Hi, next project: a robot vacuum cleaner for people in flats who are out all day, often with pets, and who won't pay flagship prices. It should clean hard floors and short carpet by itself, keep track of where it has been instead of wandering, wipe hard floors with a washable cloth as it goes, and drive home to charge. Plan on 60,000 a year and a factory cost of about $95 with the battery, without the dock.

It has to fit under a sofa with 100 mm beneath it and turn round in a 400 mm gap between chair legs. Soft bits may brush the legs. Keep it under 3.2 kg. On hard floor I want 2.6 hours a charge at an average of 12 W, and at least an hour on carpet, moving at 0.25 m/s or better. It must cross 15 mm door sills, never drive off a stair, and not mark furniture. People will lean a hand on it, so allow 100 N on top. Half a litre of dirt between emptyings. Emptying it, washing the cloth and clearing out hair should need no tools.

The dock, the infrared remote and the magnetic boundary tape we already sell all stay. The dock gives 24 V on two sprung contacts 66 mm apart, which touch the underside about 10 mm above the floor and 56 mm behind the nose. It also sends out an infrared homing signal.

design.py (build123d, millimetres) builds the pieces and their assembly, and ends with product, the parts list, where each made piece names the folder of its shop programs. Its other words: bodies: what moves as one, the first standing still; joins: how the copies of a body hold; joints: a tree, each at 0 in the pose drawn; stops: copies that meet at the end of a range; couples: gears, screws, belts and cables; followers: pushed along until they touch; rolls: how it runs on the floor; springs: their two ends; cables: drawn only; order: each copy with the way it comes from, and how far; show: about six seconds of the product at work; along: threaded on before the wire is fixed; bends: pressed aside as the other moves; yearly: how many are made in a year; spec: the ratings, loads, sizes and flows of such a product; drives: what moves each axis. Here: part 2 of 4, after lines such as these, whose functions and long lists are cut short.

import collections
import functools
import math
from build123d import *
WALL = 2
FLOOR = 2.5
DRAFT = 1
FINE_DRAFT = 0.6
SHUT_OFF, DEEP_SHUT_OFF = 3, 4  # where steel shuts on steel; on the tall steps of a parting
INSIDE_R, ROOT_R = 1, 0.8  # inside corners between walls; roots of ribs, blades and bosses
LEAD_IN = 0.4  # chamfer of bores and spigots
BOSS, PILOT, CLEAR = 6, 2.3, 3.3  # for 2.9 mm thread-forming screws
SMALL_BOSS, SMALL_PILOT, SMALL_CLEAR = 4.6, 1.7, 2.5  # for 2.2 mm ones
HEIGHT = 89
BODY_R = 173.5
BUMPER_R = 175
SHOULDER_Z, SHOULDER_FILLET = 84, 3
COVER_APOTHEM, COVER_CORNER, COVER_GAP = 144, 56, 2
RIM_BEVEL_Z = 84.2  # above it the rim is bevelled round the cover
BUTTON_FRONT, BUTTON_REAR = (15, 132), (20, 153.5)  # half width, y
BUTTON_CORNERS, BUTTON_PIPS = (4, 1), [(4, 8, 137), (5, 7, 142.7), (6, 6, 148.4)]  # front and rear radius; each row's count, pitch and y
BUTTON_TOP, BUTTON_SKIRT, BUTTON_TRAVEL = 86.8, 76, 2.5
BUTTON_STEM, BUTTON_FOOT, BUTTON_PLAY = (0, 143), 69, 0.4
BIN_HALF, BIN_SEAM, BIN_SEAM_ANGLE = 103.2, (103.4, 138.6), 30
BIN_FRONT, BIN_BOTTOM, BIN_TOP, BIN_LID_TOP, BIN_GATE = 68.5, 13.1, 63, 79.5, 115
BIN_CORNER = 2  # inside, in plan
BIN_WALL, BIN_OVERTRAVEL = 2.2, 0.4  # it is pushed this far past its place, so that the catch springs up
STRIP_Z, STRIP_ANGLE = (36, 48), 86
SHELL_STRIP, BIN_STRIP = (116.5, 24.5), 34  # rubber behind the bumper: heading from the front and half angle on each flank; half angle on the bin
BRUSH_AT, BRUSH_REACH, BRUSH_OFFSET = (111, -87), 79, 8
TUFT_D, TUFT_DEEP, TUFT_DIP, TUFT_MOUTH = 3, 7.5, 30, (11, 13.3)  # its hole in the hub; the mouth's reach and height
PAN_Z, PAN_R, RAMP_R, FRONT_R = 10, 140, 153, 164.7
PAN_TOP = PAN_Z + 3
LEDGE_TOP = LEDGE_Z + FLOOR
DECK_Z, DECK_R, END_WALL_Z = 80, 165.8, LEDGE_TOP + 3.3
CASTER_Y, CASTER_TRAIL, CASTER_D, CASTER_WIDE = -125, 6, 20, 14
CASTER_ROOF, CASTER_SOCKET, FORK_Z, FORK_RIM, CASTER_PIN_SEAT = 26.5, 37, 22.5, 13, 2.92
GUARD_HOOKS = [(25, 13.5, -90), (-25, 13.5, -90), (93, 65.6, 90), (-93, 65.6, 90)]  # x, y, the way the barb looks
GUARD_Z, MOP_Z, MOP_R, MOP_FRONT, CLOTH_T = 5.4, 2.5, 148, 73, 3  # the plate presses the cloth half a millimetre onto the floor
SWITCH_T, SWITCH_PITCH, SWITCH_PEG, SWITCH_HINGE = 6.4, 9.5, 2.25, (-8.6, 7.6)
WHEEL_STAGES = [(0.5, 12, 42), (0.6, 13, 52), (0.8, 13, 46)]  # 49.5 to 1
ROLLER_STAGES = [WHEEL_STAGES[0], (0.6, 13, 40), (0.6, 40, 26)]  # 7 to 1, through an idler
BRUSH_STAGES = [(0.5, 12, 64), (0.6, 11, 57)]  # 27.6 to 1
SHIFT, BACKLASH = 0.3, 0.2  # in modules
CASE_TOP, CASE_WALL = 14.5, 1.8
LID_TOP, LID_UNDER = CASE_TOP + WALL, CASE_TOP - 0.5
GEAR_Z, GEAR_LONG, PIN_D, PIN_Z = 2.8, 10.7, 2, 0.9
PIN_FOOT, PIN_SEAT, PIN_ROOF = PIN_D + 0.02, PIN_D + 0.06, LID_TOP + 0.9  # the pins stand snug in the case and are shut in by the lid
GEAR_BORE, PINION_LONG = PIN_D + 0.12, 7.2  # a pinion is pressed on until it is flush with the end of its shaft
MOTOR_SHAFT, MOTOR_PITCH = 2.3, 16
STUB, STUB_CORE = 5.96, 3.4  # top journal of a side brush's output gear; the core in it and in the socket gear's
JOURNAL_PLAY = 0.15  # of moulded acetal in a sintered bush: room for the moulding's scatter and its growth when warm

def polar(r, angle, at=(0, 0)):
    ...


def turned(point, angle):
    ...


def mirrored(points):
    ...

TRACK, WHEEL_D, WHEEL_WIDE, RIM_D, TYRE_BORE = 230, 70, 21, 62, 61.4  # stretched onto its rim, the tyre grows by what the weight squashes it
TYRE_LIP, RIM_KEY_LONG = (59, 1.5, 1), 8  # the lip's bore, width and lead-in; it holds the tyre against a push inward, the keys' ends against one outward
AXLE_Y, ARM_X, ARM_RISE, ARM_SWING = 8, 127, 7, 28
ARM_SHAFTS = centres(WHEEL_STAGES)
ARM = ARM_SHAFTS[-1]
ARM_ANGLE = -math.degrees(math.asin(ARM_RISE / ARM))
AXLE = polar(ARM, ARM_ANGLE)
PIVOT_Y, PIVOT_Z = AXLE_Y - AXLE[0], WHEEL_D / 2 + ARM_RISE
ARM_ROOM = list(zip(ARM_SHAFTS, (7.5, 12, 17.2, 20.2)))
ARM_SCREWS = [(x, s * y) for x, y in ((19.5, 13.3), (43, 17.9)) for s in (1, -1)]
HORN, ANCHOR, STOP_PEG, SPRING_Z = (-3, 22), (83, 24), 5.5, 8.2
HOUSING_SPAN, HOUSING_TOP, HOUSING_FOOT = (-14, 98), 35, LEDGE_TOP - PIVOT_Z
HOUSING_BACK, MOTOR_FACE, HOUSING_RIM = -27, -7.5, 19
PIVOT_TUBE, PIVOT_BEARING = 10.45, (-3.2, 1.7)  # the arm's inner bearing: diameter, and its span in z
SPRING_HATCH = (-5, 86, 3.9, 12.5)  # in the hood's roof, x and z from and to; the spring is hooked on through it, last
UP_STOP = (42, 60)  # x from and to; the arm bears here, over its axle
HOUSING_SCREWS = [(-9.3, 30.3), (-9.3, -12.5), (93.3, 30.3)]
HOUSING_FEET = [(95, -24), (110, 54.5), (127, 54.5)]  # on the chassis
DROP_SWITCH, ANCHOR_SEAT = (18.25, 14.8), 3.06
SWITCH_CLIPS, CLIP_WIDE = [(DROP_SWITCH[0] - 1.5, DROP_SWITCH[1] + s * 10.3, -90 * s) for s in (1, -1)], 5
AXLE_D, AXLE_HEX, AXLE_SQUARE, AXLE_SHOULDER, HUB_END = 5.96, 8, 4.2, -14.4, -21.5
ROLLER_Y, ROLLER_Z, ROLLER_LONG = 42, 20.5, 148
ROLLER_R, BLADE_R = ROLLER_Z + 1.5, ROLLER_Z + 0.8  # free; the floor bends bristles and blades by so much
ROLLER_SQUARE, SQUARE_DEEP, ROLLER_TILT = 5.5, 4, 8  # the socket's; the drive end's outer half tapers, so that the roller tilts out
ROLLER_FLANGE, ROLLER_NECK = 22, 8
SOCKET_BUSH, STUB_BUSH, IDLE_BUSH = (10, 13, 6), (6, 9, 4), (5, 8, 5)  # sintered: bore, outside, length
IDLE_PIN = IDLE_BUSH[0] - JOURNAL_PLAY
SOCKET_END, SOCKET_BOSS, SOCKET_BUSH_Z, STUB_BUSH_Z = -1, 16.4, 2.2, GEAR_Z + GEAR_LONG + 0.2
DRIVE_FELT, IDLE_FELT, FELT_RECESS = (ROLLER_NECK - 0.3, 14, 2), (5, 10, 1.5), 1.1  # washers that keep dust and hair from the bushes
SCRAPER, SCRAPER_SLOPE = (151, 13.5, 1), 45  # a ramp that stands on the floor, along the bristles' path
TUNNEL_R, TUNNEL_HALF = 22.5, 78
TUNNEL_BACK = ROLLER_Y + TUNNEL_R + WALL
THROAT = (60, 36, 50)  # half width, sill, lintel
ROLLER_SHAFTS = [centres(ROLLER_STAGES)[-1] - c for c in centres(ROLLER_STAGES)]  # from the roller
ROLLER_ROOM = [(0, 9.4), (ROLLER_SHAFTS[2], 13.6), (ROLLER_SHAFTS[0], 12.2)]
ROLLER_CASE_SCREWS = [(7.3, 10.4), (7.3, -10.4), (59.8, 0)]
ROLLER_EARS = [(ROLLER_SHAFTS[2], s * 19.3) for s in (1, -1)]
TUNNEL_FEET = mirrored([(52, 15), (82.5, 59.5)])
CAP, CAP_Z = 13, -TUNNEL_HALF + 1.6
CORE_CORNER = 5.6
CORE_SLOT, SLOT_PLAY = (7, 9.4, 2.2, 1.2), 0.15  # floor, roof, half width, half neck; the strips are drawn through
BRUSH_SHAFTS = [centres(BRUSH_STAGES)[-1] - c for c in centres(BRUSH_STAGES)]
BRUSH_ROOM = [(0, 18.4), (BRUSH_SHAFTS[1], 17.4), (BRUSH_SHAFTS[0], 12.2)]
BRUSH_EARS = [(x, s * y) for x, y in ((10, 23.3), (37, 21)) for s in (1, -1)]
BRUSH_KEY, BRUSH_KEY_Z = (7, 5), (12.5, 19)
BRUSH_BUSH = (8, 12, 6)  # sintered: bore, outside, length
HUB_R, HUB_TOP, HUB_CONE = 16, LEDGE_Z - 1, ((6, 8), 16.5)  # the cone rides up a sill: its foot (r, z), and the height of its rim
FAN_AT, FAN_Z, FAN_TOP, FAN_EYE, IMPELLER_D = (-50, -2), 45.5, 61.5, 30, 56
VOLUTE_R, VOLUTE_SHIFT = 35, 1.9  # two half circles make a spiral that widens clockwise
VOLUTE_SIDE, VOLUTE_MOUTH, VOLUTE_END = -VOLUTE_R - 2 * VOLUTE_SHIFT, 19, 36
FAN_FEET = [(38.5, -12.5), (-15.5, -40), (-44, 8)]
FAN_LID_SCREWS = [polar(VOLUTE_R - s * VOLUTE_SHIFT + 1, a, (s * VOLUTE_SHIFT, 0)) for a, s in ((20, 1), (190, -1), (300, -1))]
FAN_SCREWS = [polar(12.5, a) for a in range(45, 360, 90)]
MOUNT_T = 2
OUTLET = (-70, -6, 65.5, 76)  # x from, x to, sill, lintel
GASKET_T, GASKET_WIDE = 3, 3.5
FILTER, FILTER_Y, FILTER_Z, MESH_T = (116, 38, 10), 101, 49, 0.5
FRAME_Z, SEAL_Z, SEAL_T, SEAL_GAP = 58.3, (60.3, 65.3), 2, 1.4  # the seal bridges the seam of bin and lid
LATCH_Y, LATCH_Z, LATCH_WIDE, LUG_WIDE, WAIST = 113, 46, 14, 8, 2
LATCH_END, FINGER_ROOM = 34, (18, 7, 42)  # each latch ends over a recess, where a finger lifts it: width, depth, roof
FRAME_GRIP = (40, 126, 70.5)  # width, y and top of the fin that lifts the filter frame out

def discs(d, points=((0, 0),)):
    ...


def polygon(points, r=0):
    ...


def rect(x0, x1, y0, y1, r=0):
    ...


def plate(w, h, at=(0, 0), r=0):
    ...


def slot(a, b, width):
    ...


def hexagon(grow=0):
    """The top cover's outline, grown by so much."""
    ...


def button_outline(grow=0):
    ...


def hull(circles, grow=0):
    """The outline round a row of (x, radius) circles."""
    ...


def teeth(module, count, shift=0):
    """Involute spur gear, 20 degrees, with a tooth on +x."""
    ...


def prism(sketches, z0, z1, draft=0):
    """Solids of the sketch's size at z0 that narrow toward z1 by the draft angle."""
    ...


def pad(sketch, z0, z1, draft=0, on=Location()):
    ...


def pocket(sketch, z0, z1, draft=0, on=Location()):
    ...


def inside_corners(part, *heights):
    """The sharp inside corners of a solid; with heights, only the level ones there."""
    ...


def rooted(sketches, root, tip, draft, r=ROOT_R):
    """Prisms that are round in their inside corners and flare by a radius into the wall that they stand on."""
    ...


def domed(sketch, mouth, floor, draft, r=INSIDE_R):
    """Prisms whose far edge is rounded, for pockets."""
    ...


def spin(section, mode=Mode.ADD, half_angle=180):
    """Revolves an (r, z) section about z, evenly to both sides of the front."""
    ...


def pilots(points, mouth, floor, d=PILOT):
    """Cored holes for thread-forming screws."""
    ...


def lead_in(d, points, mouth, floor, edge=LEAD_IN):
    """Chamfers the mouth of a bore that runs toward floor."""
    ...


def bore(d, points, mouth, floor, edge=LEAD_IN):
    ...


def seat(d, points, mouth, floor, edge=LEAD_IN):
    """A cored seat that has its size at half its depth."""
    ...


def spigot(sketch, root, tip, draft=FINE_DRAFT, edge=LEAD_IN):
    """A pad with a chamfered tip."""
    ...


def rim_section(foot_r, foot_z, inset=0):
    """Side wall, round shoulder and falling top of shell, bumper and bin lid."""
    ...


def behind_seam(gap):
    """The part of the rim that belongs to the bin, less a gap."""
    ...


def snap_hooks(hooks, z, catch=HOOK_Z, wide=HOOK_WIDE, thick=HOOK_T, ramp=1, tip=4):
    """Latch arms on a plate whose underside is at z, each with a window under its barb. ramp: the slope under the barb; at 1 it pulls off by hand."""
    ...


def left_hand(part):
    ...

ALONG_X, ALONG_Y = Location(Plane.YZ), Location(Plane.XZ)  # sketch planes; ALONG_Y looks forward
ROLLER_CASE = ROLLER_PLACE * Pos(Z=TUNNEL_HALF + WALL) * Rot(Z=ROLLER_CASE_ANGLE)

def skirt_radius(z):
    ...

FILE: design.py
def make_soft_strip():
    low, high = STRIP_Z
    with BuildPart() as strip:
        spin([(skirt_radius(low), low), (BUMPER_R, low), (BUMPER_R + 1, low + 1.5), (BUMPER_R + 1, high - 3.5), (BUMPER_R - 1, high - 1.5), (BUMPER_R - 1.1, high), (skirt_radius(high), high)], half_angle=STRIP_ANGLE)
    return strip.part


def rim_strip(inner, half_angle):
    """Rubber for the rim behind the bumper; inner: the wall's radius at its lower and upper edge."""
    (low, high), out = STRIP_Z, BODY_R + 2
    with BuildPart() as strip:
        spin([(inner[0], low), (out - 1, low), (out, low + 1.5), (out, high - 1.5), (out - 1, high), (inner[1], high)], half_angle=half_angle)
    return strip.part


def make_shell_strip():
    return rim_strip([BODY_R - (z - LEDGE_TOP) * math.tan(math.radians(FINE_DRAFT)) for z in STRIP_Z], SHELL_STRIP[1])


def make_bin_strip():
    return rim_strip([BIN_R - (BIN_TOP - z) * math.tan(math.radians(FINE_DRAFT)) for z in STRIP_Z], BIN_STRIP)


# ---------------------------------------------------------------- dust bin
BIN_R = BODY_R - (BIN_TOP - LEDGE_TOP) * math.tan(math.radians(FINE_DRAFT))
BUTTON_WELL = BUTTON_SKIRT - BUTTON_TRAVEL
FILTER_TOP = FILTER_Z + WALL + MESH_T + FILTER[2]


def bin_plan(inset=0, front=None):
    """Front and sides of the bin; each side has a waist for the lid's latch."""
    side, flat = BIN_HALF - inset, LATCH_WIDE / 2 + 3 + inset / 4
    right = [(side, BIN_FRONT + (inset if front is None else front)), (side, LATCH_Y - flat - 2 * WAIST), (side - WAIST, LATCH_Y - flat),
             (side - WAIST, LATCH_Y + flat), (side, LATCH_Y + flat + 2 * WAIST), (side, 180)]
    return polygon([*right, *((-x, y) for x, y in right[::-1])])


def bin_outline(inset=0, front=None):
    with BuildSketch() as outline:
        add(discs(2 * (BIN_R - inset)) & bin_plan(inset, front))
        if inset:
            rows = outline.vertices().group_by(Axis.Y)
            fillet(rows[0] + rows[-1], max(BIN_CORNER + BIN_WALL - inset, ROOT_R))
    return outline.sketch


def throat_outline(grow=0):
    return rect(-THROAT[0] - grow, THROAT[0] + grow, THROAT[1] - grow, THROAT[2] + grow, 1.5 + grow)


def outlet_outline(grow=0):
    return rect(OUTLET[0] - grow, OUTLET[1] + grow, OUTLET[2] - grow, OUTLET[3] + grow, 1 + grow)


def latch_window():
    return rect(LATCH_Y - LUG_WIDE / 2 - 0.3, LATCH_Y + LUG_WIDE / 2 + 0.3, LATCH_Z - 0.1, LATCH_Z + 5)


def finger_rooms(grow=0):
    wide, deep, _ = FINGER_ROOM
    return [plate(2 * (deep + grow), wide + 2 * grow, p, 3 + grow) for p in mirrored([(BIN_HALF - WAIST, LATCH_Y)])]


def make_dust_bin():
    chamfer_r, chamfer_z, side = 160, 23, BIN_HALF - WAIST
    with BuildPart() as room:
        pad(bin_outline(BIN_WALL), BIN_TOP, BIN_BOTTOM + BIN_WALL, FINE_DRAFT)
        spin([(chamfer_r - 0.8, BIN_BOTTOM + BIN_WALL), (180, BIN_BOTTOM + BIN_WALL), (180, chamfer_z + 8.5)], Mode.SUBTRACT)
        ribs = [plate(1.2, 9, p) for p in mirrored([(85, BIN_FRONT + 2), (50, 163)])]
        pocket(ribs, FRAME_Z, BIN_BOTTOM, -FINE_DRAFT)  # they carry the filter frame
        pocket(finger_rooms(BIN_WALL), FINGER_ROOM[2] + BIN_WALL, BIN_BOTTOM, -DRAFT)
    with BuildPart() as box:
        pad(bin_outline(front=-2), BIN_TOP, BIN_BOTTOM, FINE_DRAFT)
        pocket(rect(-110, 110, 60, BIN_FRONT), BIN_BOTTOM, BIN_TOP)  # flat face for the gaskets
        spin([(chamfer_r, BIN_BOTTOM), (180, BIN_BOTTOM), (180, chamfer_z + 5.6)], Mode.SUBTRACT)
        add(room.part, mode=Mode.SUBTRACT)
        pocket(finger_rooms(), FINGER_ROOM[2], BIN_BOTTOM, -DRAFT)
        fillet(inside_corners(box.part) - inside_corners(box.part, FRAME_Z), ROOT_R)  # the seats of the filter frame stay flat
        pocket(bin_outline(BIN_WALL - 0.5), BIN_TOP, BIN_TOP - 1, 30)  # lead-in for the seal
        pocket(throat_outline(), -BIN_FRONT, -BIN_FRONT - 3.2, on=ALONG_Y)
        lug = [(side - 1, LATCH_Z), (side + 1.2, LATCH_Z), (side + 1.2, LATCH_Z + 0.8), (side - 0.3, LATCH_Z + 4.4), (side - 1, LATCH_Z + 4.4)]
        pad([polygon([(s * x, z) for x, z in lug]) for s in (1, -1)], -LATCH_Y - LUG_WIDE / 2, -LATCH_Y + LUG_WIDE / 2, on=ALONG_Y)
    return box.part


def make_bin_flap():
    """Hangs shut over the inlet by itself; drawn as air and dirt push it open."""
    thick, root, top = 0.5, THROAT[2] + 1, THROAT[2] + 6
    wall = lambda z: BIN_FRONT + BIN_WALL + (BIN_TOP - z) * math.tan(math.radians(FINE_DRAFT))
    bend = (wall(root), root)
    tip = polar(root - THROAT[1] + 2, -30, bend)
    side = [(wall(top), top), bend, tip, polar(thick, 60, tip), (bend[0] + thick, root + thick * math.tan(math.radians(30))), (wall(top) + thick, top)]
    with BuildPart() as flap:
        pad(polygon(side), -THROAT[0] - 3, THROAT[0] + 3, on=ALONG_X)
    return flap.part


def button_well(grow=0):
    return button_outline(BUTTON_PLAY + grow) + rect(-6.5 - grow, 6.5 + grow, BUTTON_FRONT[1] - 9.5 - grow, BUTTON_FRONT[1] + 1)


def make_bin_lid():
    with BuildPart() as room:
        pad(bin_outline(BIN_WALL), BIN_TOP, HEIGHT, FINE_DRAFT)
        pocket(plate(400, 400) - behind_seam(WALL + 0.4), BIN_LID_TOP - WALL, HEIGHT, -DRAFT)
        spin(rim_section(BIN_R + 1, BIN_TOP, WALL), Mode.INTERSECT)
    with BuildPart() as lid:
        spin(rim_section(BIN_R, BIN_TOP))
        add(prism(bin_plan(front=-2), BIN_TOP, HEIGHT, FINE_DRAFT), mode=Mode.INTERSECT)
        pocket(rect(-110, 110, 60, BIN_FRONT), BIN_TOP, HEIGHT)
        pocket(plate(400, 400) - behind_seam(0.4), BIN_LID_TOP, HEIGHT, -DRAFT)
        pocket(hexagon(COVER_GAP + 0.2), RIM_BEVEL_Z - 0.4, HEIGHT, -45)
        add(room.part, mode=Mode.SUBTRACT)
        fillet(inside_corners(lid.part), INSIDE_R)
        pocket(bin_outline(BIN_WALL - 0.5), BIN_TOP, BIN_TOP + 1, 30)  # lead-in for the seal
        pad(button_well(1.8), BIN_LID_TOP, BUTTON_WELL - WALL, DRAFT)
        pad(button_outline(2.2) & behind_seam(0.6), BIN_LID_TOP, SHOULDER_Z + 0.5)
        pocket(button_well(), BUTTON_WELL, HEIGHT, -FINE_DRAFT)
        pad(discs(8.8, [BUTTON_STEM]), BUTTON_WELL, BUTTON_WELL + 4, DRAFT)
        pad(discs(8.8, [BUTTON_STEM]), BUTTON_WELL, BUTTON_FOOT, DRAFT)
        pocket(discs(5.7, [BUTTON_STEM]), BUTTON_FOOT, BUTTON_WELL + 4, -FINE_DRAFT)
        pad([plate(2, 14, (s * (FILTER[0] / 2 - 0.5), FILTER_Y)) for s in (1, -1)], BIN_LID_TOP - 1, FILTER_TOP + 0.1, FINE_DRAFT)  # they hold the filter down
        for s in (1, -1):  # latch arms
            arm = lambda reach: rect(s * (BIN_HALF - reach), s * BIN_HALF, LATCH_Y - LATCH_WIDE / 2, LATCH_Y + LATCH_WIDE / 2)
            pad(arm(WAIST + 1), BIN_TOP, BIN_TOP + 4, DRAFT)
            pad(arm(WAIST - 0.2), BIN_TOP, LATCH_END, FINE_DRAFT)
            pocket(latch_window(), s * (BIN_HALF - WAIST), s * BIN_HALF, on=ALONG_X)
        fillet(inside_corners(lid.part, BIN_LID_TOP - WALL, BUTTON_WELL - WALL, BIN_TOP + 4), ROOT_R)
        fillet(inside_corners(lid.part, BUTTON_WELL), BUTTON_PLAY)  # the button's skirt comes down beside it
        pocket(outlet_outline(), -BIN_FRONT, -BIN_FRONT - 2.6, on=ALONG_Y)
    return lid.part


def make_bin_button():
    nose = BUTTON_FRONT[1] - 5
    with BuildPart() as button:
        pad(button_outline(), BUTTON_SKIRT, BUTTON_TOP, FINE_DRAFT)
        fillet(button.edges().group_by(Axis.Z)[-1], 0.7)
        pocket(button_outline(-1.6), BUTTON_SKIRT, BUTTON_TOP - WALL, FINE_DRAFT)
        catch = [(BUTTON_FRONT[1] + 1, BUTTON_SKIRT), (BUTTON_FRONT[1] + 1, BUTTON_SKIRT + 3), (nose + 0.07, BUTTON_SKIRT + 3), (nose, DECK_Z + 1.8), (nose - 0.8, DECK_Z + 1.8), (nose - 3.8, DECK_Z - 0.6), (nose - 3.9, BUTTON_SKIRT)]
        add((ALONG_X * prism(polygon(catch), -7, 7)[0]) & prism(rect(-6, 6, nose - 5, nose + 7), BUTTON_SKIRT, BUTTON_TOP, DRAFT)[0])
        pad(discs(5.4, [BUTTON_STEM]), BUTTON_FOOT, BUTTON_TOP - WALL, -FINE_DRAFT)
        fillet(inside_corners(button.part), ROOT_R)
        add(pilots([BUTTON_STEM], BUTTON_FOOT, BUTTON_TOP - WALL), mode=Mode.SUBTRACT)
        with Locations(*(((k - (n - 1) / 2) * pitch, y, BUTTON_TOP - 0.8) for n, pitch, y in BUTTON_PIPS for k in range(n))):
            Sphere(1.4, rotation=(90, 0, 0))
    return button.part


def filter_outline(grow=0):
    return plate(FILTER[0] + 2 * grow, FILTER[1] + 2 * grow, (0, FILTER_Y), 1 + max(grow, 0))


def make_filter_frame():
    rim = BIN_WALL + SEAL_GAP
    with BuildPart() as frame:
        pad(bin_outline(BIN_WALL + 0.35), FRAME_Z, SEAL_Z[0], 2)
        pad(bin_outline(rim - 0.03) - bin_outline(rim + 1.6), *SEAL_Z, FINE_DRAFT)
        pad(filter_outline(2.2), FRAME_Z, FILTER_Z, DRAFT)
        pad(plate(FRAME_GRIP[0], 1.6, (0, FRAME_GRIP[1]), 0.6), SEAL_Z[0], FRAME_GRIP[2], FINE_DRAFT)
        fillet(inside_corners(frame.part, FRAME_Z, SEAL_Z[0]), ROOT_R)
        add(domed(filter_outline(-0.25), FILTER_Z + WALL + 3, FILTER_Z + WALL, 0, MESH_T), mode=Mode.SUBTRACT)  # squeezes the filter's soft edge
        pocket(filter_outline(), FILTER_Z + WALL + 3, BIN_TOP, -DRAFT)
        pitch = FILTER[0] / 6 - 0.5
        pocket([plate(pitch - 2, FILTER[1] - 6, ((k - 2.5) * pitch, FILTER_Y), 1.5) for k in range(6)], FILTER_Z, FILTER_Z + WALL)
    return frame.part


def make_filter_seal():
    with BuildPart() as tape:
        pad(bin_outline(BIN_WALL + SEAL_GAP - SEAL_T) - bin_outline(BIN_WALL + SEAL_GAP), *SEAL_Z)
    return tape.part


def make_filter_mesh():
    with BuildPart() as mesh:
        pad(plate(FILTER[0] - 1.4, FILTER[1] - 1.4, r=1), 0, MESH_T)
    return mesh.part


def make_pleated_filter():
    w, d, h = FILTER
    count = 24
    crests = [((w - 1) * (k - count) / (2 * count), h - 2 if k % 2 else 0) for k in range(2 * count + 1)]
    with BuildPart() as element:
        pad(plate(w, d, r=1) - plate(w - 2, d - 2), 0, h)
        pad(polygon([*crests, *((x, z + 2) for x, z in crests[::-1])]), 0.5 - d / 2, d / 2 - 0.5, on=ALONG_Y)  # sealed into the edge all round
    return element.part


def make_inlet_gasket():
    with BuildPart() as gasket:
        pad(throat_outline(GASKET_WIDE) - throat_outline(), 0, GASKET_T)
    return gasket.part


def make_outlet_gasket():
    with BuildPart() as gasket:
        pad(outlet_outline(GASKET_WIDE) - outlet_outline(), 0, GASKET_T)
    return gasket.part


# ---------------------------------------------------------------- gear cases and gears
def case_tray(room, pins, screws=()):
    pad(hull(room, CASE_WALL + 0.3), CASE_TOP, 0, DRAFT)
    if screws:
        pad(discs(SMALL_BOSS + 0.5, screws), CASE_TOP, 0, DRAFT)
        add(pilots(screws, CASE_TOP, CASE_TOP - 8, SMALL_PILOT), mode=Mode.SUBTRACT)
    add(domed(hull(room, 0.2) - discs(SMALL_BOSS + 0.2, screws) if screws else hull(room, 0.2), CASE_TOP, WALL, DRAFT, ROOT_R), mode=Mode.SUBTRACT)
    pad(discs(5, pins), 0, GEAR_Z - 0.2)
    bore(PIN_FOOT, pins, GEAR_Z - 0.2, PIN_Z, 0.3)


def case_lid(room, pins, screws=(), ears=()):
    outline = hull(room, CASE_WALL + 0.3)
    pad(outline + discs(SMALL_BOSS + 0.6, screws) if screws else outline, CASE_TOP, LID_TOP)
    pad(hull(room, 0.1) - discs(SMALL_BOSS + 0.4, screws) if screws else hull(room, 0.1), LID_UNDER, CASE_TOP)  # register
    for ear in ears:
        pad(slot((ear[0], ear[1] * 0.7), ear, 7.5), CASE_TOP, LID_TOP)
    pad(discs(5, pins), GEAR_Z + GEAR_LONG + 0.3, PIN_ROOF + 1)
    bore(PIN_SEAT, pins, GEAR_Z + GEAR_LONG + 0.3, PIN_ROOF, 0.6)
    pocket(discs(SMALL_CLEAR, screws) if screws else discs(CLEAR, ears), LID_UNDER, LID_TOP)


def motor_holes(x, boss):
    return [discs(boss + 0.1, [(x, 0)]), discs(2.8, [(x, s * MOTOR_PITCH / 2) for s in (1, -1)])]


def gear_bore(d=GEAR_BORE, long=GEAR_LONG):
    bore(d, [(0, 0)], 0, long, 0.3)
    lead_in(d, [(0, 0)], long, 0, 0.3)


def cluster(wheel, pinion, wide):
    """A wheel on z = 0 with its pinion above it."""
    rim = wheel[0] * (wheel[2] / 2 - 1.55) - 1.8
    with BuildPart() as gear:
        pad(teeth(wheel[0], wheel[2], -SHIFT), 0, wide)
        pocket(discs(2 * rim) - discs(pinion[0] * (pinion[1] + 3) + 0.4), wide, WALL, 2)
        pad(teeth(pinion[0], pinion[1], SHIFT), wide, GEAR_LONG)
        gear_bore()
    return gear.part


def make_motor_pinion():
    module, count, _ = WHEEL_STAGES[0]
    with BuildPart() as pinion:
        pad(teeth(module, count, SHIFT), 0, 5.2)
        pad(discs(4.9), 5.2, PINION_LONG)
        gear_bore(MOTOR_SHAFT - 0.04, PINION_LONG)
    return pinion.part


def make_first_gear():
    return cluster(WHEEL_STAGES[0], WHEEL_STAGES[1], 3.5)


def make_second_gear():
    return cluster(WHEEL_STAGES[1], WHEEL_STAGES[2], 4)


def make_brush_gear():
    return cluster(BRUSH_STAGES[0], BRUSH_STAGES[1], 3.5)


def hex_outline(across):
    return polygon([polar(across / math.sqrt(3), a) for a in range(0, 360, 60)])


def make_axle_gear():
    module, _, count = WHEEL_STAGES[2]
    with BuildPart() as gear:
        pad(teeth(module, count, -SHIFT), 0, 6.2)
        pocket(discs(30) - discs(13.5), 6.2, 2.4, DRAFT)
        pocket(hex_outline(AXLE_HEX - 0.04), 6.2, 2)
        pocket(hex_outline(AXLE_HEX + 2 * LEAD_IN), 6.2, 6.1 - LEAD_IN, 45)
        pocket(discs(AXLE_D + 0.6), 0, 2)
    return gear.part


def make_roller_idler():
    module, _, count = ROLLER_STAGES[1]
    with BuildPart() as gear:
        pad(teeth(module, count, -SHIFT), 0, 5)
        pocket(discs(18) - discs(6.4), 5, WALL)
        pad(discs(6.4), 5, GEAR_LONG, DRAFT)
        gear_bore()
    return gear.part


def make_roller_socket():
    """Last gear of the roller drive; its square socket takes the roller."""
    module, _, count = ROLLER_STAGES[2]
    top, square = GEAR_Z + GEAR_LONG, ROLLER_SQUARE
    end = STUB_BUSH_Z + STUB_BUSH[2] - 0.6  # leaves room for the gate's vestige
    with BuildPart() as gear:
        pad(teeth(module, count, SHIFT), top - 5, top)
        pad(discs(SOCKET_BUSH[0] - JOURNAL_PLAY), top - 5, top - 9.5)  # the journal's straight land
        spigot(discs(SOCKET_BUSH[0] - JOURNAL_PLAY), top - 9.5, SOCKET_END, 2, 0.3)
        spigot(discs(STUB_BUSH[0] - JOURNAL_PLAY), top, end, 0, 0.3)
        pocket(discs(STUB_CORE), end, top, FINE_DRAFT)
        pocket(plate(square, square, r=0.6), SOCKET_END, top - 2.2, FINE_DRAFT)
        pocket(plate(square + 2 * LEAD_IN, square + 2 * LEAD_IN, r=1.2), SOCKET_END, SOCKET_END + LEAD_IN + 0.1, 45)
    return gear.part


def make_brush_shaft():
    """Last gear of a side brush drive, with its journal and two flats."""
    module, _, count = BRUSH_STAGES[1]
    end, shoulder = (z - LEDGE_TOP for z in BRUSH_KEY_Z)
    with BuildPart() as gear:
        pad(teeth(module, count, -SHIFT), 2.3, 7.3)
        pocket(discs(28.5), 7.3, 4.5, DRAFT)
        pad(discs(BRUSH_BUSH[0] - JOURNAL_PLAY), 2.3, shoulder, FINE_DRAFT)
        spigot(discs(BRUSH_KEY[0] + 0.14) & plate(10, BRUSH_KEY[1] + 0.14), shoulder, end)
        pad(discs(7.4), 4.5, GEAR_Z + GEAR_LONG, DRAFT)
        spigot(discs(STUB), GEAR_Z + GEAR_LONG, LID_TOP, 0, 0.3)
        pocket(discs(STUB_CORE), LID_TOP, end + 12, FINE_DRAFT)
        add(pilots([(0, 0)], end, end + 12), mode=Mode.SUBTRACT)
    return gear.part


# ---------------------------------------------------------------- wheel module
ARM_PINS = [(x, 0) for x in ARM_SHAFTS[1:3]]
ARM_HORN = turned(HORN, -ARM_ANGLE)


def horn_outline():
    return Rot(Z=math.degrees(math.atan2(ARM_HORN[1], ARM_HORN[0]))) * hull([(0, 8.5), (math.hypot(*HORN), 4.2)])

@functools.cache
def make_right_arm():
    axle, collar = [(ARM, 0)], PIVOT_BEARING[0] + 0.2
    with BuildPart() as arm:
        case_tray(ARM_ROOM, ARM_PINS, ARM_SCREWS)
        pad([horn_outline(), discs(5, [ARM_HORN])], 0, WALL)
        pad(discs(5, [ARM_HORN]), WALL, 4)
        bore(PIN_FOOT, [ARM_HORN], 4, PIN_Z, 0.3)
        pad(discs(15), 0, collar, DRAFT)
        seat(PIVOT_TUBE + 0.1, [(0, 0)], collar, WALL)  # inner pivot
        pad(discs(14.5, axle), 0, -14, DRAFT)
        pocket(discs(14, axle), WALL, WALL - 0.5)  # clears the gear's gate
        seat(9.98, axle, -14, -8)  # two 6 x 10 x 6 sintered bushes
        seat(9.98, axle, WALL - 0.5, WALL - 6)
        pocket(discs(8.5, axle), 0, -8, DRAFT)
    return arm.part


def make_left_arm():
    return left_hand(make_right_arm())


@functools.cache
def make_right_arm_lid():
    with BuildPart() as lid:
        pad(horn_outline(), CASE_TOP, LID_TOP)
        pad(discs(STOP_PEG, [ARM_HORN]), 12.4, CASE_TOP)
        spigot(discs(STOP_PEG + 0.06, [ARM_HORN]), LID_TOP, HOUSING_RIM + WALL + 5.5, edge=0.6)
        case_lid(ARM_ROOM, ARM_PINS, ARM_SCREWS)
        bore(PIN_SEAT, [ARM_HORN], 12.4, PIN_ROOF, 0.6)
        pocket(discs(2.5, [ARM_HORN]), LID_TOP + 2.2, 30, -DRAFT)
        pad(discs(12), LID_TOP, HOUSING_RIM - 0.3)
        spigot(discs(8.08), LID_TOP, HOUSING_RIM + 3, edge=0.7)  # outer pivot
        pocket(discs(4.5), HOUSING_RIM + 3, LID_TOP - 0.5, DRAFT)
    return lid.part


def make_left_arm_lid():
    return left_hand(make_right_arm_lid())


def housing_outline(inset=0, foot=HOUSING_FOOT - 10):
    return rect(HOUSING_SPAN[0] + inset, HOUSING_SPAN[1] - inset, foot, HOUSING_TOP - inset, 4.5 - inset)


def wheel_pocket(grow=0):
    r, foot = WHEEL_D / 2 + 2.5 + grow, HOUSING_FOOT - 8
    front = polygon([(18.7 - grow, AXLE[1] + r - 0.3), (AXLE[0], AXLE[1] + r - 0.3), (AXLE[0], AXLE[1]), (AXLE[0] + r - 0.3, AXLE[1]), (AXLE[0] + r - 0.3, foot), (9 - grow, foot),
                     (9 - grow, -18.5 + grow / 2), (15.5 - grow, -11 + grow / 2), (18.7 - grow, -2)])
    return front + (discs(2 * r - 0.6, [AXLE]) & rect(AXLE[0] - 1, 120, AXLE[1] - 1, 60))


def housing_foot_holes():
    return discs(CLEAR, [(y - PIVOT_Y, ARM_X - x) for x, y in HOUSING_FEET])


def foot_top(z):
    """The feet thin inward by their draft."""
    return HOUSING_FOOT + FLOOR + z * math.tan(math.radians(FINE_DRAFT))


def roof_notch(play=0):
    """The spring's hatch runs out to the rim, where a flange of the pivot plate fills it."""
    return prism(rect(SPRING_HATCH[0] + play, SPRING_HATCH[1] - play, HOUSING_TOP - WALL - 2, HOUSING_TOP + 0.9), HOUSING_RIM, SPRING_HATCH[2], SHUT_OFF)[0]


UPRIGHT = Rot(X=-90)  # in the module: z up from the pivot, y inward


@functools.cache
def make_right_wheel_housing():
    """Hood over the wheel; its wall keeps the dust from the motor."""
    with BuildPart() as housing:
        pad(housing_outline(), HOUSING_RIM, MOTOR_FACE, FINE_DRAFT)
        pad(wheel_pocket(WALL), MOTOR_FACE, HOUSING_BACK, FINE_DRAFT)
        pocket(housing_outline(WALL), HOUSING_RIM, MOTOR_FACE + WALL, FINE_DRAFT)
        pocket(wheel_pocket(), MOTOR_FACE + WALL, HOUSING_BACK + WALL, FINE_DRAFT)
        pocket(rect(-30, 120, HOUSING_FOOT - 20, HOUSING_FOOT), HOUSING_BACK - 1, HOUSING_RIM)
        pad(discs(BOSS, HOUSING_SCREWS), HOUSING_RIM, MOTOR_FACE + 1, -FINE_DRAFT)
        fillet(inside_corners(housing.part), ROOT_R)
        lug = HOUSING_FEET[0][1] - PIVOT_Y
        feet = [rect(lug - 4.5, lug + 4.5, -HOUSING_BACK - 1, ARM_X - HOUSING_FEET[0][0] + 4), rect(HOUSING_SPAN[1] - 1.5, HOUSING_SPAN[1] + 9, -HOUSING_RIM, 22) + rect(HOUSING_SPAN[1] - 3.5, HOUSING_SPAN[1], 4, 22)]
        taper = prism(rect(0, HOUSING_SPAN[1] + 8.9, -40, foot_top(HOUSING_RIM)), HOUSING_RIM, -40, FINE_DRAFT)[0]
        add([(UPRIGHT * foot) & taper for foot in prism(feet, HOUSING_FOOT, HOUSING_FOOT + 3)])
        add(pilots(HOUSING_SCREWS, HOUSING_RIM, MOTOR_FACE + 6), mode=Mode.SUBTRACT)
        pad(discs(15) - [plate(5.6, 5, (0, s * (PIVOT_TUBE / 2 + 2.6))) for s in (1, -1)], MOTOR_FACE + WALL, PIVOT_BEARING[0])  # notched for the heads of the motor's screws
        spigot(discs(PIVOT_TUBE), *PIVOT_BEARING)  # carries the arm, in line with the motor's boss
        pocket(motor_holes(0, 9.95), MOTOR_FACE, MOTOR_FACE + WALL + 0.2)  # face of the 385 motor
        pocket(discs(5.7), MOTOR_FACE, PIVOT_BEARING[1], FINE_DRAFT)
        add(roof_notch(), mode=Mode.SUBTRACT)
        pad(discs(6.6, [ANCHOR]), MOTOR_FACE + WALL, 4, DRAFT)
        seat(ANCHOR_SEAT, [ANCHOR], 4, -2, 0.6)
        pocket(housing_foot_holes(), HOUSING_FOOT, HOUSING_FOOT + 3, on=UPRIGHT)
    return housing.part


def make_left_wheel_housing():
    return left_hand(make_right_wheel_housing())


@functools.cache
def make_right_pivot_plate():
    outer, r, start = HOUSING_RIM + WALL, math.hypot(*HORN), math.degrees(math.atan2(HORN[1], HORN[0]))
    play, roof, inner = 0.25, HOUSING_TOP - WALL, SPRING_HATCH[3]
    ends = math.degrees(play / r)
    with BuildSketch() as stop:  # its far end stops the arm's drop; at the near end the peg stands free
        SlotArc(Edge.make_three_point_arc(*(polar(r, start - a) for a in (-ends, ARM_SWING / 2, ARM_SWING - ends))), STOP_PEG + 2 * play)
    arm = lambda grow: Rot(Z=ARM_ANGLE) * hull(ARM_ROOM, CASE_WALL + 0.27 + grow)
    struts = [rect(x - 0.9, x + 0.9, 0, roof + 1) for x in (UP_STOP[0] + 0.9, sum(UP_STOP) / 2, UP_STOP[1] - 0.9)]
    flange = rect(SPRING_HATCH[0] + 0.2, SPRING_HATCH[1] - 0.2, roof - 0.1, HOUSING_TOP)
    low, high = (y + s * (BOSS / 2 - 0.1) for (_, y), s in zip(HOUSING_SCREWS[1::-1], (1, -1)))
    registers = [rect(HOUSING_SPAN[0] + WALL + 0.1, HOUSING_SPAN[0] + WALL + 1.6, low, high), rect(HOUSING_SPAN[1] - WALL - 1.6, HOUSING_SPAN[1] - WALL - 0.1, low, high)]
    with BuildPart() as cheek:
        pad(housing_outline() & rect(-30, 120, HOUSING_FOOT, 60), HOUSING_RIM, outer)
        add(prism(flange, HOUSING_RIM, inner, FINE_DRAFT)[0] & roof_notch(0.25))
        pad((arm(FLOOR) & rect(*UP_STOP, 0, roof)) + struts - arm(0), HOUSING_RIM, inner, FINE_DRAFT)  # a load on the deck passes straight down to the arm
        pad(discs(6.6, [ANCHOR]), HOUSING_RIM, inner, DRAFT)
        pad([rect(36, 86, y, y + 1.3) for y in (-8, 8, 24)], outer, outer + 2.5)
        fillet([e for e in inside_corners(cheek.part) if e.length > 3], ROOT_R)  # but for the flange's ends, which enter the hood
        pad(registers, HOUSING_RIM, HOUSING_RIM - 1.5, 10)  # between the hood's walls and bosses
        pad(discs(12), outer, outer + 1)
        seat(ANCHOR_SEAT, [ANCHOR], inner, 18.3, 0.8)
        spigot(discs(SWITCH_PEG, [(DROP_SWITCH[0], DROP_SWITCH[1] + s * SWITCH_PITCH / 2) for s in (1, -1)]), outer, outer + SWITCH_T, edge=0.3)
        snap_hooks(SWITCH_CLIPS, HOUSING_RIM, outer + SWITCH_T + 0.1, CLIP_WIDE, 1.1, ramp=0, tip=2)
        pocket([stop.sketch, discs(8.25), discs(CLEAR, HOUSING_SCREWS)], HOUSING_RIM, outer + 1)
    return cheek.part


def make_left_pivot_plate():
    return left_hand(make_right_pivot_plate())


WHEEL_MID = TRACK / 2 - ARM_X
RIM_EDGE = WHEEL_MID + WHEEL_WIDE / 2 - TYRE_LIP[1]


def rim_keys(grow=0):
    return [Rot(Z=a) * rect(RIM_D / 2 - 1, RIM_D / 2 + 1 + grow, -1 - grow, 1 + grow) for a in range(0, 360, 60)]


def make_wheel():
    """z as in the module."""
    with BuildPart() as wheel:
        spigot(discs(RIM_D + 0.2), RIM_EDGE, HUB_END, DRAFT, 0.8)
        pocket(discs(RIM_D - 3.8), RIM_EDGE, HUB_END + WALL, DRAFT)
        pad(discs(10), HUB_END + 1, AXLE_SHOULDER, DRAFT)
        pad([Rot(Z=a) * rect(4, RIM_D / 2 - 1.4, -0.8, 0.8) for a in range(30, 360, 60)], HUB_END + WALL, AXLE_SHOULDER - 1, DRAFT)
        fillet(inside_corners(wheel.part) - inside_corners(wheel.part, AXLE_SHOULDER - 1), ROOT_R)
        spigot(rim_keys(), RIM_EDGE, RIM_EDGE - RIM_KEY_LONG, DRAFT, 0.5)
        pocket(plate(AXLE_SQUARE + 0.02, AXLE_SQUARE + 0.02), HUB_END, AXLE_SHOULDER, -FINE_DRAFT)
        pocket(plate(AXLE_SQUARE + 2 * LEAD_IN, AXLE_SQUARE + 2 * LEAD_IN), AXLE_SHOULDER, AXLE_SHOULDER - LEAD_IN, 45)
    return wheel.part


def make_tyre():
    """Two staggered rows of tread blocks; the grooves between them run right across, to hook a sill's edge."""
    lugs, half, tread, edge = 12, WHEEL_WIDE / 2, 2.5, RIM_EDGE - WHEEL_MID  # the rim's keys lie under blocks
    with BuildPart() as tyre:
        pad(discs(WHEEL_D - 2 * tread), -half, half)
        for start, end in ((0, half), (180 / lugs, -half)):
            blocks = [(Rot(Z=start + 360 * k / lugs) * rect(RIM_D / 2 + 1, WHEEL_D, -2.5, 2.5)) & discs(WHEEL_D) for k in range(lugs)]
            pad(blocks, 0, end)
        pocket(discs(TYRE_BORE), edge, -half, DRAFT)  # stretched onto the rim
        bore(TYRE_LIP[0], [(0, 0)], half, edge, TYRE_LIP[2])  # the lip closes behind the rim's open edge
        pocket(rim_keys(0.1), edge, edge - RIM_KEY_LONG - 0.1)
    return tyre.part


AXLE_HEAD = (4.3, 8.5)
AXLE_GROOVE, AXLE_TIP = (HUB_END - 0.9, HUB_END - 0.25), HUB_END - 2.5


def make_wheel_axle():
    r = AXLE_D / 2
    with BuildPart() as axle:
        spin([(0, AXLE_TIP), (1.7, AXLE_TIP), (2, AXLE_TIP + 0.3), (2, AXLE_GROOVE[0]), (1.6, AXLE_GROOVE[0]), (1.6, AXLE_GROOVE[1]), (2, AXLE_GROOVE[1]), (2, AXLE_SHOULDER),
              (r - 0.3, AXLE_SHOULDER), (r, AXLE_SHOULDER + 0.3), (r, AXLE_HEAD[0]), (0, AXLE_HEAD[0])])  # groove for a DIN 6799 3.2 clip
        pad(hex_outline(AXLE_HEX), *AXLE_HEAD)
        pad(plate(AXLE_SQUARE, AXLE_SQUARE), HUB_END + 0.3, AXLE_SHOULDER)
    return axle.part


# ---------------------------------------------------------------- roller
def tunnel_section(grow=0):
    r, front = TUNNEL_R + grow, ROLLER_Y - TUNNEL_R - grow
    with BuildSketch() as section:
        with BuildLine():
            arch = ThreePointArc(*(polar(r, a, (ROLLER_Y, ROLLER_Z)) for a in (178, 145, 112)))
            Polyline(arch @ 1, (ROLLER_Y + 6, ROLLER_Z + r + 3), (ROLLER_Y + r, THROAT[2] + 1 + grow), (ROLLER_Y + r + 0.4 * (not grow), PAN_TOP), (front - 0.2, PAN_TOP), arch @ 0)
        make_face()
        if not grow:
            fillet(section.vertices().filter_by_position(Axis.Y, PAN_TOP + 1, HEIGHT), ROOT_R + 0.4)
    return section.sketch


TUNNEL_EARS = [tuple((ROLLER_CASE * Pos(p)).position)[1:] for p in ROLLER_EARS]


def cap_land(wide):
    """A wedge round the notch for the bearing cap; the mould's halves shut on its leaning face."""
    top, x = ROLLER_Z + CAP / 2 + 2, -TUNNEL_HALF - WALL - 0.3
    side = [(1 - TUNNEL_HALF - WALL, PAN_TOP), (1 - TUNNEL_HALF - WALL, top), (x, top), (x - (top - PAN_TOP) * math.tan(math.radians(DEEP_SHUT_OFF)), PAN_TOP)]
    return ALONG_Y * prism(polygon(side), 0, -2 * ROLLER_Y)[0] & prism(plate(12, wide, (x, ROLLER_Y)), PAN_TOP, top, DRAFT)[0]


def make_roller_housing():
    end = TUNNEL_HALF + WALL
    with BuildPart() as room:
        pad(tunnel_section(), -end, end, on=ALONG_X)
        add(prism(rect(-TUNNEL_HALF - 0.3, TUNNEL_HALF + 0.3, 0, 80), PAN_TOP, 60, FINE_DRAFT), mode=Mode.INTERSECT)
        fillet([e for e in room.edges() if abs(e.center().X) > TUNNEL_HALF - 1 and e.center().Z > PAN_TOP + 0.1], ROOT_R)  # at the end walls
    with BuildPart() as housing:
        pad(tunnel_section(WALL), -end - 1, end, on=ALONG_X)
        pocket(rect(-90, -end - 0.3, 0, 80), PAN_TOP, 60, -FINE_DRAFT)
        pad(rect(-THROAT[0] - 5, THROAT[0] + 5, TUNNEL_BACK - WALL, TUNNEL_BACK), THROAT[2], THROAT[2] + 4.5)  # land for the gasket
        fillet(inside_corners(housing.part), ROOT_R)
        lugs = [Pos(x, y) * Rot(Z=90 + math.copysign(90, x)) * hull([(0, 3.2), (4, 3.6)]) for x, y in TUNNEL_FEET[2:]]
        pad([discs(BOSS + 0.4, TUNNEL_FEET[:2]), *lugs], PAN_TOP, PAN_TOP + 9, DRAFT)
        pad(discs(BOSS + 0.4, TUNNEL_EARS), end - 9, end, on=ALONG_X)
        add(cap_land(CAP + 6))
        add(room.part, mode=Mode.SUBTRACT)
        add([*pilots(TUNNEL_FEET, PAN_TOP, PAN_TOP + 9), *(ALONG_X * s for s in pilots(TUNNEL_EARS, end, end - 9))], mode=Mode.SUBTRACT)
        pocket(throat_outline(), -TUNNEL_BACK, -TUNNEL_BACK + WALL + 0.5, on=ALONG_Y)
        pocket(slot((ROLLER_Y, ROLLER_Z), (ROLLER_Y, 0), SOCKET_BOSS + 0.2), TUNNEL_HALF - 1, end, on=ALONG_X)
        pocket(plate(5, CAP + 0.1, (-TUNNEL_HALF - 1.5, ROLLER_Y)), ROLLER_Z + CAP / 2, PAN_TOP, -FINE_DRAFT)
    return housing.part


ROLLER_PINS = [(x, 0) for x in ROLLER_SHAFTS[1:3]]


def case_ears():
    return [slot((x, y * 0.6), (x, y), 7) for x, y in ROLLER_EARS]


def make_roller_gear_case():
    with BuildPart() as case:
        case_tray(ROLLER_ROOM, ROLLER_PINS, ROLLER_CASE_SCREWS)
        pad(case_ears(), 0, WALL)
        spigot(discs(SOCKET_BOSS), 0, -WALL, 0)
        pad(discs(SOCKET_BOSS), WALL, SOCKET_BUSH_Z + SOCKET_BUSH[2], DRAFT)
        seat(SOCKET_BUSH[1] - 0.02, [(0, 0)], SOCKET_BUSH_Z + SOCKET_BUSH[2], SOCKET_BUSH_Z)  # 10 x 13 x 6 sintered bush
        pocket(discs(SOCKET_BUSH[0] + 0.8), -WALL, SOCKET_BUSH_Z, DRAFT)
        pocket([discs(CLEAR, ROLLER_EARS), *motor_holes(ROLLER_SHAFTS[0], 10)], 0, WALL)
    return case.part


def make_roller_gear_lid():
    _, outside, long = STUB_BUSH
    with BuildPart() as lid:
        case_lid(ROLLER_ROOM, ROLLER_PINS, ROLLER_CASE_SCREWS)
        pad(discs(outside + 3.6), STUB_BUSH_Z, STUB_BUSH_Z + long + 1.3)
        seat(outside - 0.02, [(0, 0)], STUB_BUSH_Z, STUB_BUSH_Z + long)  # 6 x 9 x 4 sintered bush
    return lid.part


def core_outline():
    """A round bar with four T slots."""
    floor, roof, half, neck = CORE_SLOT
    r = 11
    lip = math.degrees(math.asin(neck / r))
    quarter = [(roof, -neck), (roof, -half), (floor, -half), (floor, half), (roof, half), (roof, neck), *(polar(r, lip + (90 - 2 * lip) * k / 10) for k in range(11))]
    return [turned(p, a) for a in range(0, 360, 90) for p in quarter]


def core_bore(grow=0):
    return [polar(CORE_CORNER + grow, a) for a in range(45, 360, 90)]


def make_roller_core():
    with BuildPart() as core:
        pad(polygon(core_outline()) - polygon(core_bore()), -ROLLER_LONG / 2, ROLLER_LONG / 2)
    return core.part


def blade_outline():
    floor, roof, half, neck = CORE_SLOT
    side = [(floor + SLOT_PLAY, half - SLOT_PLAY), (roof - SLOT_PLAY, half - SLOT_PLAY), (roof - SLOT_PLAY, neck - SLOT_PLAY), (12, neck - SLOT_PLAY), (BLADE_R, 0.5)]
    return [*((x, -y) for x, y in side), *side[::-1]]


def make_roller_blade():
    with BuildPart() as blade:
        pad(polygon(blade_outline()), -ROLLER_LONG / 2, ROLLER_LONG / 2)
    return blade.part


def make_bristle_strip():
    """Strip brush whose tufts lean into a V."""
    floor, roof, half, neck = CORE_SLOT
    count = 24
    with BuildPart() as strip:
        pad(rect(floor + SLOT_PLAY, roof - SLOT_PLAY, SLOT_PLAY - half, half - SLOT_PLAY) + rect(floor + 1, 12.6, SLOT_PLAY - neck, neck - SLOT_PLAY), -ROLLER_LONG / 2, ROLLER_LONG / 2)
        for k in range(count):
            z = ROLLER_LONG * ((k + 0.5) / count - 0.5)
            lean = 32 * (abs(z) / ROLLER_LONG * 2 - 0.5)
            pad(polygon([(11.4, -0.8), polar(ROLLER_R, lean - 4), polar(ROLLER_R, lean + 4), (11.4, 0.8)]), z - 2, z + 2)
    return strip.part


def roller_end():
    """Flange on z = 0 with a square plug below it."""
    pad(discs(ROLLER_FLANGE), 0, WALL)
    spigot(polygon(core_bore(0.03)), 0, -8, 0, 0.6)
    pocket(discs(4.6), -8, 0, DRAFT)


def make_roller_drive_end():
    mouth, square = TUNNEL_HALF + WALL + SOCKET_END - ROLLER_LONG / 2, plate(ROLLER_SQUARE - 0.26, ROLLER_SQUARE - 0.26, r=0.7)
    with BuildPart() as end:
        roller_end()
        pad(discs(ROLLER_NECK), WALL, mouth - 0.7)
        pad(square, mouth - 0.7, mouth + SQUARE_DEEP / 2)
        pad(square, mouth + SQUARE_DEEP / 2, mouth + SQUARE_DEEP, ROLLER_TILT + 4)
        pocket(discs(2.4), 0, mouth + 2, DRAFT)
    return end.part


def make_roller_idle_end():
    with BuildPart() as end:
        roller_end()
        spigot(discs(IDLE_PIN), WALL, 9.5, 0)
    return end.part


def make_bearing_cap():
    """Its inner face is z = 0; y points to the floor."""
    _, outside, long = IDLE_BUSH
    with BuildPart() as cap:
        pad(plate(CAP + 4, CAP, r=1), 0, 1.4)
        pad(plate(CAP, CAP, r=1), 1.4, 4.4)
        pad(discs(outside + 3.6), 4.4, 9.4, DRAFT)
        pad(rect(-1.1, 1.1, 0, ROLLER_Z - GUARD_Z - WALL - 0.1), 0, 9.3, FINE_DRAFT)  # a tab to pull it out by; it stands on the guard
        pocket(discs(IDLE_FELT[1] - 0.2), 0, FELT_RECESS)
        seat(outside - 0.02, [(0, 0)], FELT_RECESS, FELT_RECESS + long)  # 5 x 8 x 5 sintered bush
        pocket(discs(IDLE_PIN + 1.5), 0, 7.8)
    return cap.part


def felt_washer(hole, outside, thick):
    with BuildPart() as washer:
        pad(discs(outside) - discs(hole), 0, thick)
    return washer.part


def make_drive_felt():
    return felt_washer(*DRIVE_FELT)


def make_idle_felt():
    return felt_washer(*IDLE_FELT)


def on_ramp(z):
    """The y of the scraper's back at a height."""
    y0, z0 = polar(TUNNEL_R + SCRAPER[2], SCRAPER_SLOPE - 90, (ROLLER_Y, ROLLER_Z))
    return y0 + (z - z0) / math.tan(math.radians(SCRAPER_SLOPE))


def make_roller_guard():
    half, toe = TUNNEL_HALF - 2, GUARD_Z + 0.6
    with BuildPart() as guard:
        pad(rect(-100, 100, 7, 72, 5), PAN_Z, GUARD_Z, 20)
        pocket(rect(-98, 98, 9, 70, 3.5), PAN_Z, GUARD_Z + WALL, 20)
        pad(rect(-half - 1.5, half + 1.5, on_ramp(toe), on_ramp(PAN_Z) + 0.9), GUARD_Z + WALL, PAN_Z, FINE_DRAFT)
        mouth = [(ROLLER_Y - 18.5, GUARD_Z), (on_ramp(toe), GUARD_Z), (on_ramp(toe), toe), (on_ramp(PAN_Z), PAN_Z), (ROLLER_Y - 18.6, PAN_Z)]
        pocket(polygon(mouth), -half, half, on=ALONG_X)  # its rear edge is the ramp that carries the scraper
        snap_hooks(GUARD_HOOKS, GUARD_Z)
    return guard.part


def make_scraper():
    """y runs up the ramp from the edge that wipes the floor."""
    wide, long, thick = SCRAPER
    with BuildPart() as scraper:
        pad(rect(-wide / 2, wide / 2, 0, long, 0.5), 0, thick)
    return scraper.part


# ---------------------------------------------------------------- side brushes
BRUSH_PIN = [(BRUSH_SHAFTS[1], 0)]


def make_brush_gear_case():
    with BuildPart() as case:
        pad([slot((x, y * 0.7), (x, y), 7.5) for x, y in BRUSH_EARS], CASE_TOP - WALL, CASE_TOP)
        case_tray(BRUSH_ROOM, BRUSH_PIN)
        add(rooted(discs(15.8), 0, -5.5, DRAFT))
        seat(11.98, [(0, 0)], WALL, WALL - 6)  # 8 x 12 x 6 sintered bush
        pocket([discs(9), discs(CLEAR, BRUSH_EARS)], -7, CASE_TOP)
    return case.part


def make_brush_gear_lid():
    with BuildPart() as lid:
        case_lid(BRUSH_ROOM, BRUSH_PIN, ears=BRUSH_EARS)
        pad(discs(STUB + 3.6), STUB_BUSH_Z, LID_TOP + 1.6)
        bore(STUB + 0.2, [(0, 0)], STUB_BUSH_Z, LID_TOP + 0.4)
        pocket(motor_holes(BRUSH_SHAFTS[0], 6.4), LID_UNDER, LID_TOP)
    return lid.part


TUFT_PLACES = [Rot(Z=a) * Pos(0, -BRUSH_OFFSET) for a in (0, 120, 240)]  # on the floor; x runs out along the tuft
TUFT_HOLE = Pos(TUFT_MOUTH[0], 0, TUFT_MOUTH[1]) * Rot(Y=90 + TUFT_DIP)  # at its mouth, with z outward


@functools.cache
def brush_hub_blank():
    """As moulded, before the tufts' holes are drilled."""
    (foot, low), rim = HUB_CONE
    top, half = BRUSH_KEY_Z[1] + 0.1, TUFT_D / 2 + 0.9
    lip = polar(-half, 90 - TUFT_DIP, TUFT_MOUTH)
    nose = polygon([lip, polar(8, 90 - TUFT_DIP, lip), polar(8, 180 - TUFT_DIP, lip)])  # its face is square to the drill
    lands = [(p * rect(2.8, 20, -half, half)) & discs(2 * HUB_R - 0.6) for p in TUFT_PLACES]
    with BuildPart() as room:
        spin([(0, low + 2.4), (foot, low + 2.4), (HUB_R - 1.9, rim + 0.8), (HUB_R - 1.8, HUB_TOP), (0, HUB_TOP)])
        pocket(lands, top, low, -DRAFT)
        pocket(discs(10.4), BRUSH_KEY_Z[1] - 0.3, low, -DRAFT)
    with BuildPart() as hub:
        spin([(0, low), (foot, low), (HUB_R - 0.1, rim), (HUB_R, HUB_TOP), (0, HUB_TOP)])
        add([(p * ALONG_Y * prism(nose, -5, 5)[0]) & prism(land, top, low, DRAFT)[0] for p, land in zip(TUFT_PLACES, lands)])
        add(room.part, mode=Mode.SUBTRACT)
        pocket(discs(BRUSH_KEY[0] + 0.1) & plate(10, BRUSH_KEY[1] + 0.1), BRUSH_KEY_Z[0], HUB_TOP, -FINE_DRAFT)
        pocket(discs(6.4), low, BRUSH_KEY_Z[0] - WALL, DRAFT)
        pocket(discs(CLEAR), low, BRUSH_KEY_Z[0])
    return hub.part


def make_right_brush_hub():
    with BuildPart() as hub:
        add(brush_hub_blank())
        for place in TUFT_PLACES:
            pocket(discs(TUFT_D), -TUFT_DEEP, 1, on=place * TUFT_HOLE)
    return hub.part


def make_left_brush_hub():
    return left_hand(make_right_brush_hub())


def make_bristle_tuft():
    """A bound bundle of nylon filaments that fans out. Free, it is straight and ends 24 below the floor; the floor bends it to this shape."""
    bound, half, pitch = 3, 0.45, 0.75
    x, z = polar(bound - 1, -TUFT_DIP, TUFT_MOUTH)
    r = (z - half - pitch) / (1 - math.cos(math.radians(TUFT_DIP)))
    centre = polar(r, 90 - TUFT_DIP, (x, z))
    with BuildPart() as tuft:
        pad(discs(TUFT_D - 0.1), 0.3 - TUFT_DEEP, bound, on=TUFT_HOLE)
        for layer, count in ((-1, 9), (0, 10), (1, 9)):
            height, neck = half + pitch * (1 + layer), 1.2 - 0.4 * abs(layer)
            bow = discs(2 * (centre[1] - height + half), [centre]) - discs(2 * (centre[1] - height - half), [centre])
            side = (bow & rect(x, centre[0], -1, HUB_TOP)) + rect(centre[0], BRUSH_REACH, height - half, height + half)
            tips = [(BRUSH_REACH - (k * 7 + layer) % 3 * 0.7, 1.8 * (k - (count - 1) / 2)) for k in range(count)]
            fan = [p for u, v in tips for p in ((u, v - 0.6), (u, v + 0.6), (BRUSH_REACH - 18, (v + 0.9) * 0.68))][:-1]
            plan = polygon([(0, -neck), (27, -neck), *fan, (27, neck), (0, neck)])
            add((ALONG_Y * prism(side, -10, 10)[0]) & prism(plan, -1, HUB_TOP)[0])
    return tuft.part


# ---------------------------------------------------------------- blower, x and y from its axis
def volute_outline(inset=0, mouth=VOLUTE_END):
    halves = [discs(2 * (VOLUTE_R - s * VOLUTE_SHIFT - inset), [(s * VOLUTE_SHIFT, 0)]) & rect(-60, 60, 0, s * 60) for s in (1, -1)]
    return rect(VOLUTE_SIDE + inset, VOLUTE_SIDE + VOLUTE_MOUTH - inset, 0, mouth) + halves


def beyond_mouth():
    """The outlet's end leans, as the mould's halves shut there."""
    return prism(rect(VOLUTE_SIDE - 2, VOLUTE_SIDE + VOLUTE_MOUTH + 2, VOLUTE_END, VOLUTE_END + 8), FAN_TOP, FAN_Z, -DEEP_SHUT_OFF)[0]


def make_fan_housing():
    with BuildPart() as housing:
        pad([volute_outline(0, VOLUTE_END + 1), discs(SMALL_BOSS + 0.4, FAN_LID_SCREWS)], FAN_TOP, FAN_Z, DRAFT)
        fillet(inside_corners(housing.part), ROOT_R)
        pad([slot((x * 0.7, y * 0.7), (x, y), 8) for x, y in FAN_FEET], FAN_TOP, FAN_TOP - WALL, DRAFT)
        add(domed(volute_outline(1.8, 40), FAN_TOP, FAN_Z + WALL, DRAFT), mode=Mode.SUBTRACT)
        add(beyond_mouth(), mode=Mode.SUBTRACT)
        add(pilots(FAN_LID_SCREWS, FAN_TOP, FAN_TOP - 9, SMALL_PILOT), mode=Mode.SUBTRACT)
        pocket([discs(12.2), discs(3.4, FAN_SCREWS), discs(CLEAR, FAN_FEET)], FAN_Z, FAN_TOP)
    return housing.part


def make_impeller():
    """Nine blades, curved backward for a clockwise turn; z from the motor's face."""
    r = IMPELLER_D / 2
    with BuildSketch() as blade:
        SlotArc(Edge.make_three_point_arc(polar(12, 0), polar(20, 26), polar(r - 1.7, 44)), 1.4)
    with BuildPart() as impeller:
        pad(discs(IMPELLER_D), 5, 6.5)
        pad([Rot(Z=a) * blade.sketch for a in range(0, 360, 40)], 6.5, FAN_TOP - FAN_Z - 0.8, DRAFT)
        pad(discs(7.5), 6.5, 13, 3)
        fillet(inside_corners(impeller.part, 6.5), ROOT_R)
        pocket(discs(2.97) & rect(-2, 1.19, -2, 2), 5, 13)  # it is pressed on as far as the end of the shaft's flat
        pocket(discs(2.97 + 2 * LEAD_IN) & rect(-2, 1.1, -2, 2), 5, 5.1 + LEAD_IN, 45)
    return impeller.part


def duct_outline(inset=0, mouth=0):
    back, r = TUNNEL_BACK - FAN_AT[1] + mouth, FAN_EYE / 2 + 3.5 - inset
    left, right = OUTLET[0] - FAN_AT[0] - WALL + inset, OUTLET[1] - FAN_AT[0] + WALL - inset
    knee = back - mouth - 6
    start, end = (math.degrees(math.atan2(knee, x) - math.copysign(math.acos(r / math.hypot(x, knee)), x)) for x in (left, right))  # the flanks are tangent to the nose
    with BuildSketch() as outline:
        with BuildLine():
            nose = ThreePointArc(*(polar(r, a) for a in (start, 260, end)))
            Polyline(nose @ 1, (right, knee), (right, back), (left, back), (left, knee), nose @ 0)
        make_face()
        fillet(outline.vertices().filter_by_position(Axis.Y, knee - 0.1, knee + 0.1), 8 - inset)
    return outline.sketch


def duct_flange():
    back = TUNNEL_BACK - FAN_AT[1]
    return rect(OUTLET[0] - FAN_AT[0] - 4, OUTLET[1] - FAN_AT[0] + 4, back - WALL, back)


def make_fan_duct():
    """Lid of the blower with the channel from the bin."""
    floor = FAN_TOP + WALL
    with BuildPart() as duct:
        pad(volute_outline() + discs(SMALL_BOSS + 1, FAN_LID_SCREWS) + duct_outline(-ROOT_R - 0.3, -0.05), FAN_TOP, floor, 2)
        pad(duct_outline(0, -1.2), floor, OUTLET[3], DRAFT)
        fillet(inside_corners(duct.part, floor), ROOT_R)
        pad(duct_flange(), FAN_TOP, OUTLET[3], FINE_DRAFT)
        add(domed(duct_outline(WALL, -1.6), OUTLET[3], floor, DRAFT), mode=Mode.SUBTRACT)
        pocket(rect(OUTLET[0] - FAN_AT[0], OUTLET[1] - FAN_AT[0], 64, 80), OUTLET[3], OUTLET[2], DRAFT)
        pocket([discs(FAN_EYE), discs(SMALL_CLEAR, FAN_LID_SCREWS)], floor, FAN_TOP, 2)
    return duct.part


def make_duct_cover():
    with BuildPart() as cover:
        pad(duct_outline(0.1, -1), OUTLET[3], OUTLET[3] + WALL, DRAFT)
        pad(duct_flange(), OUTLET[3], OUTLET[3] + GASKET_WIDE, DRAFT)
        pad(duct_outline(WALL + 0.15, -4) - duct_outline(WALL + 1.4, 1), OUTLET[3], OUTLET[3] - 1.5)  # register
    return cover.part


def make_fan_mount():
    with BuildPart() as washer:
        pad(discs(9.5) - discs(CLEAR), 0, MOUNT_T)
    return washer.part


# ---------------------------------------------------------------- underside
def caster_notch():
    return prism(plate(CASTER_WIDE + 2.2, 12, (0, 15.5)), FORK_RIM, 17, DEEP_SHUT_OFF)
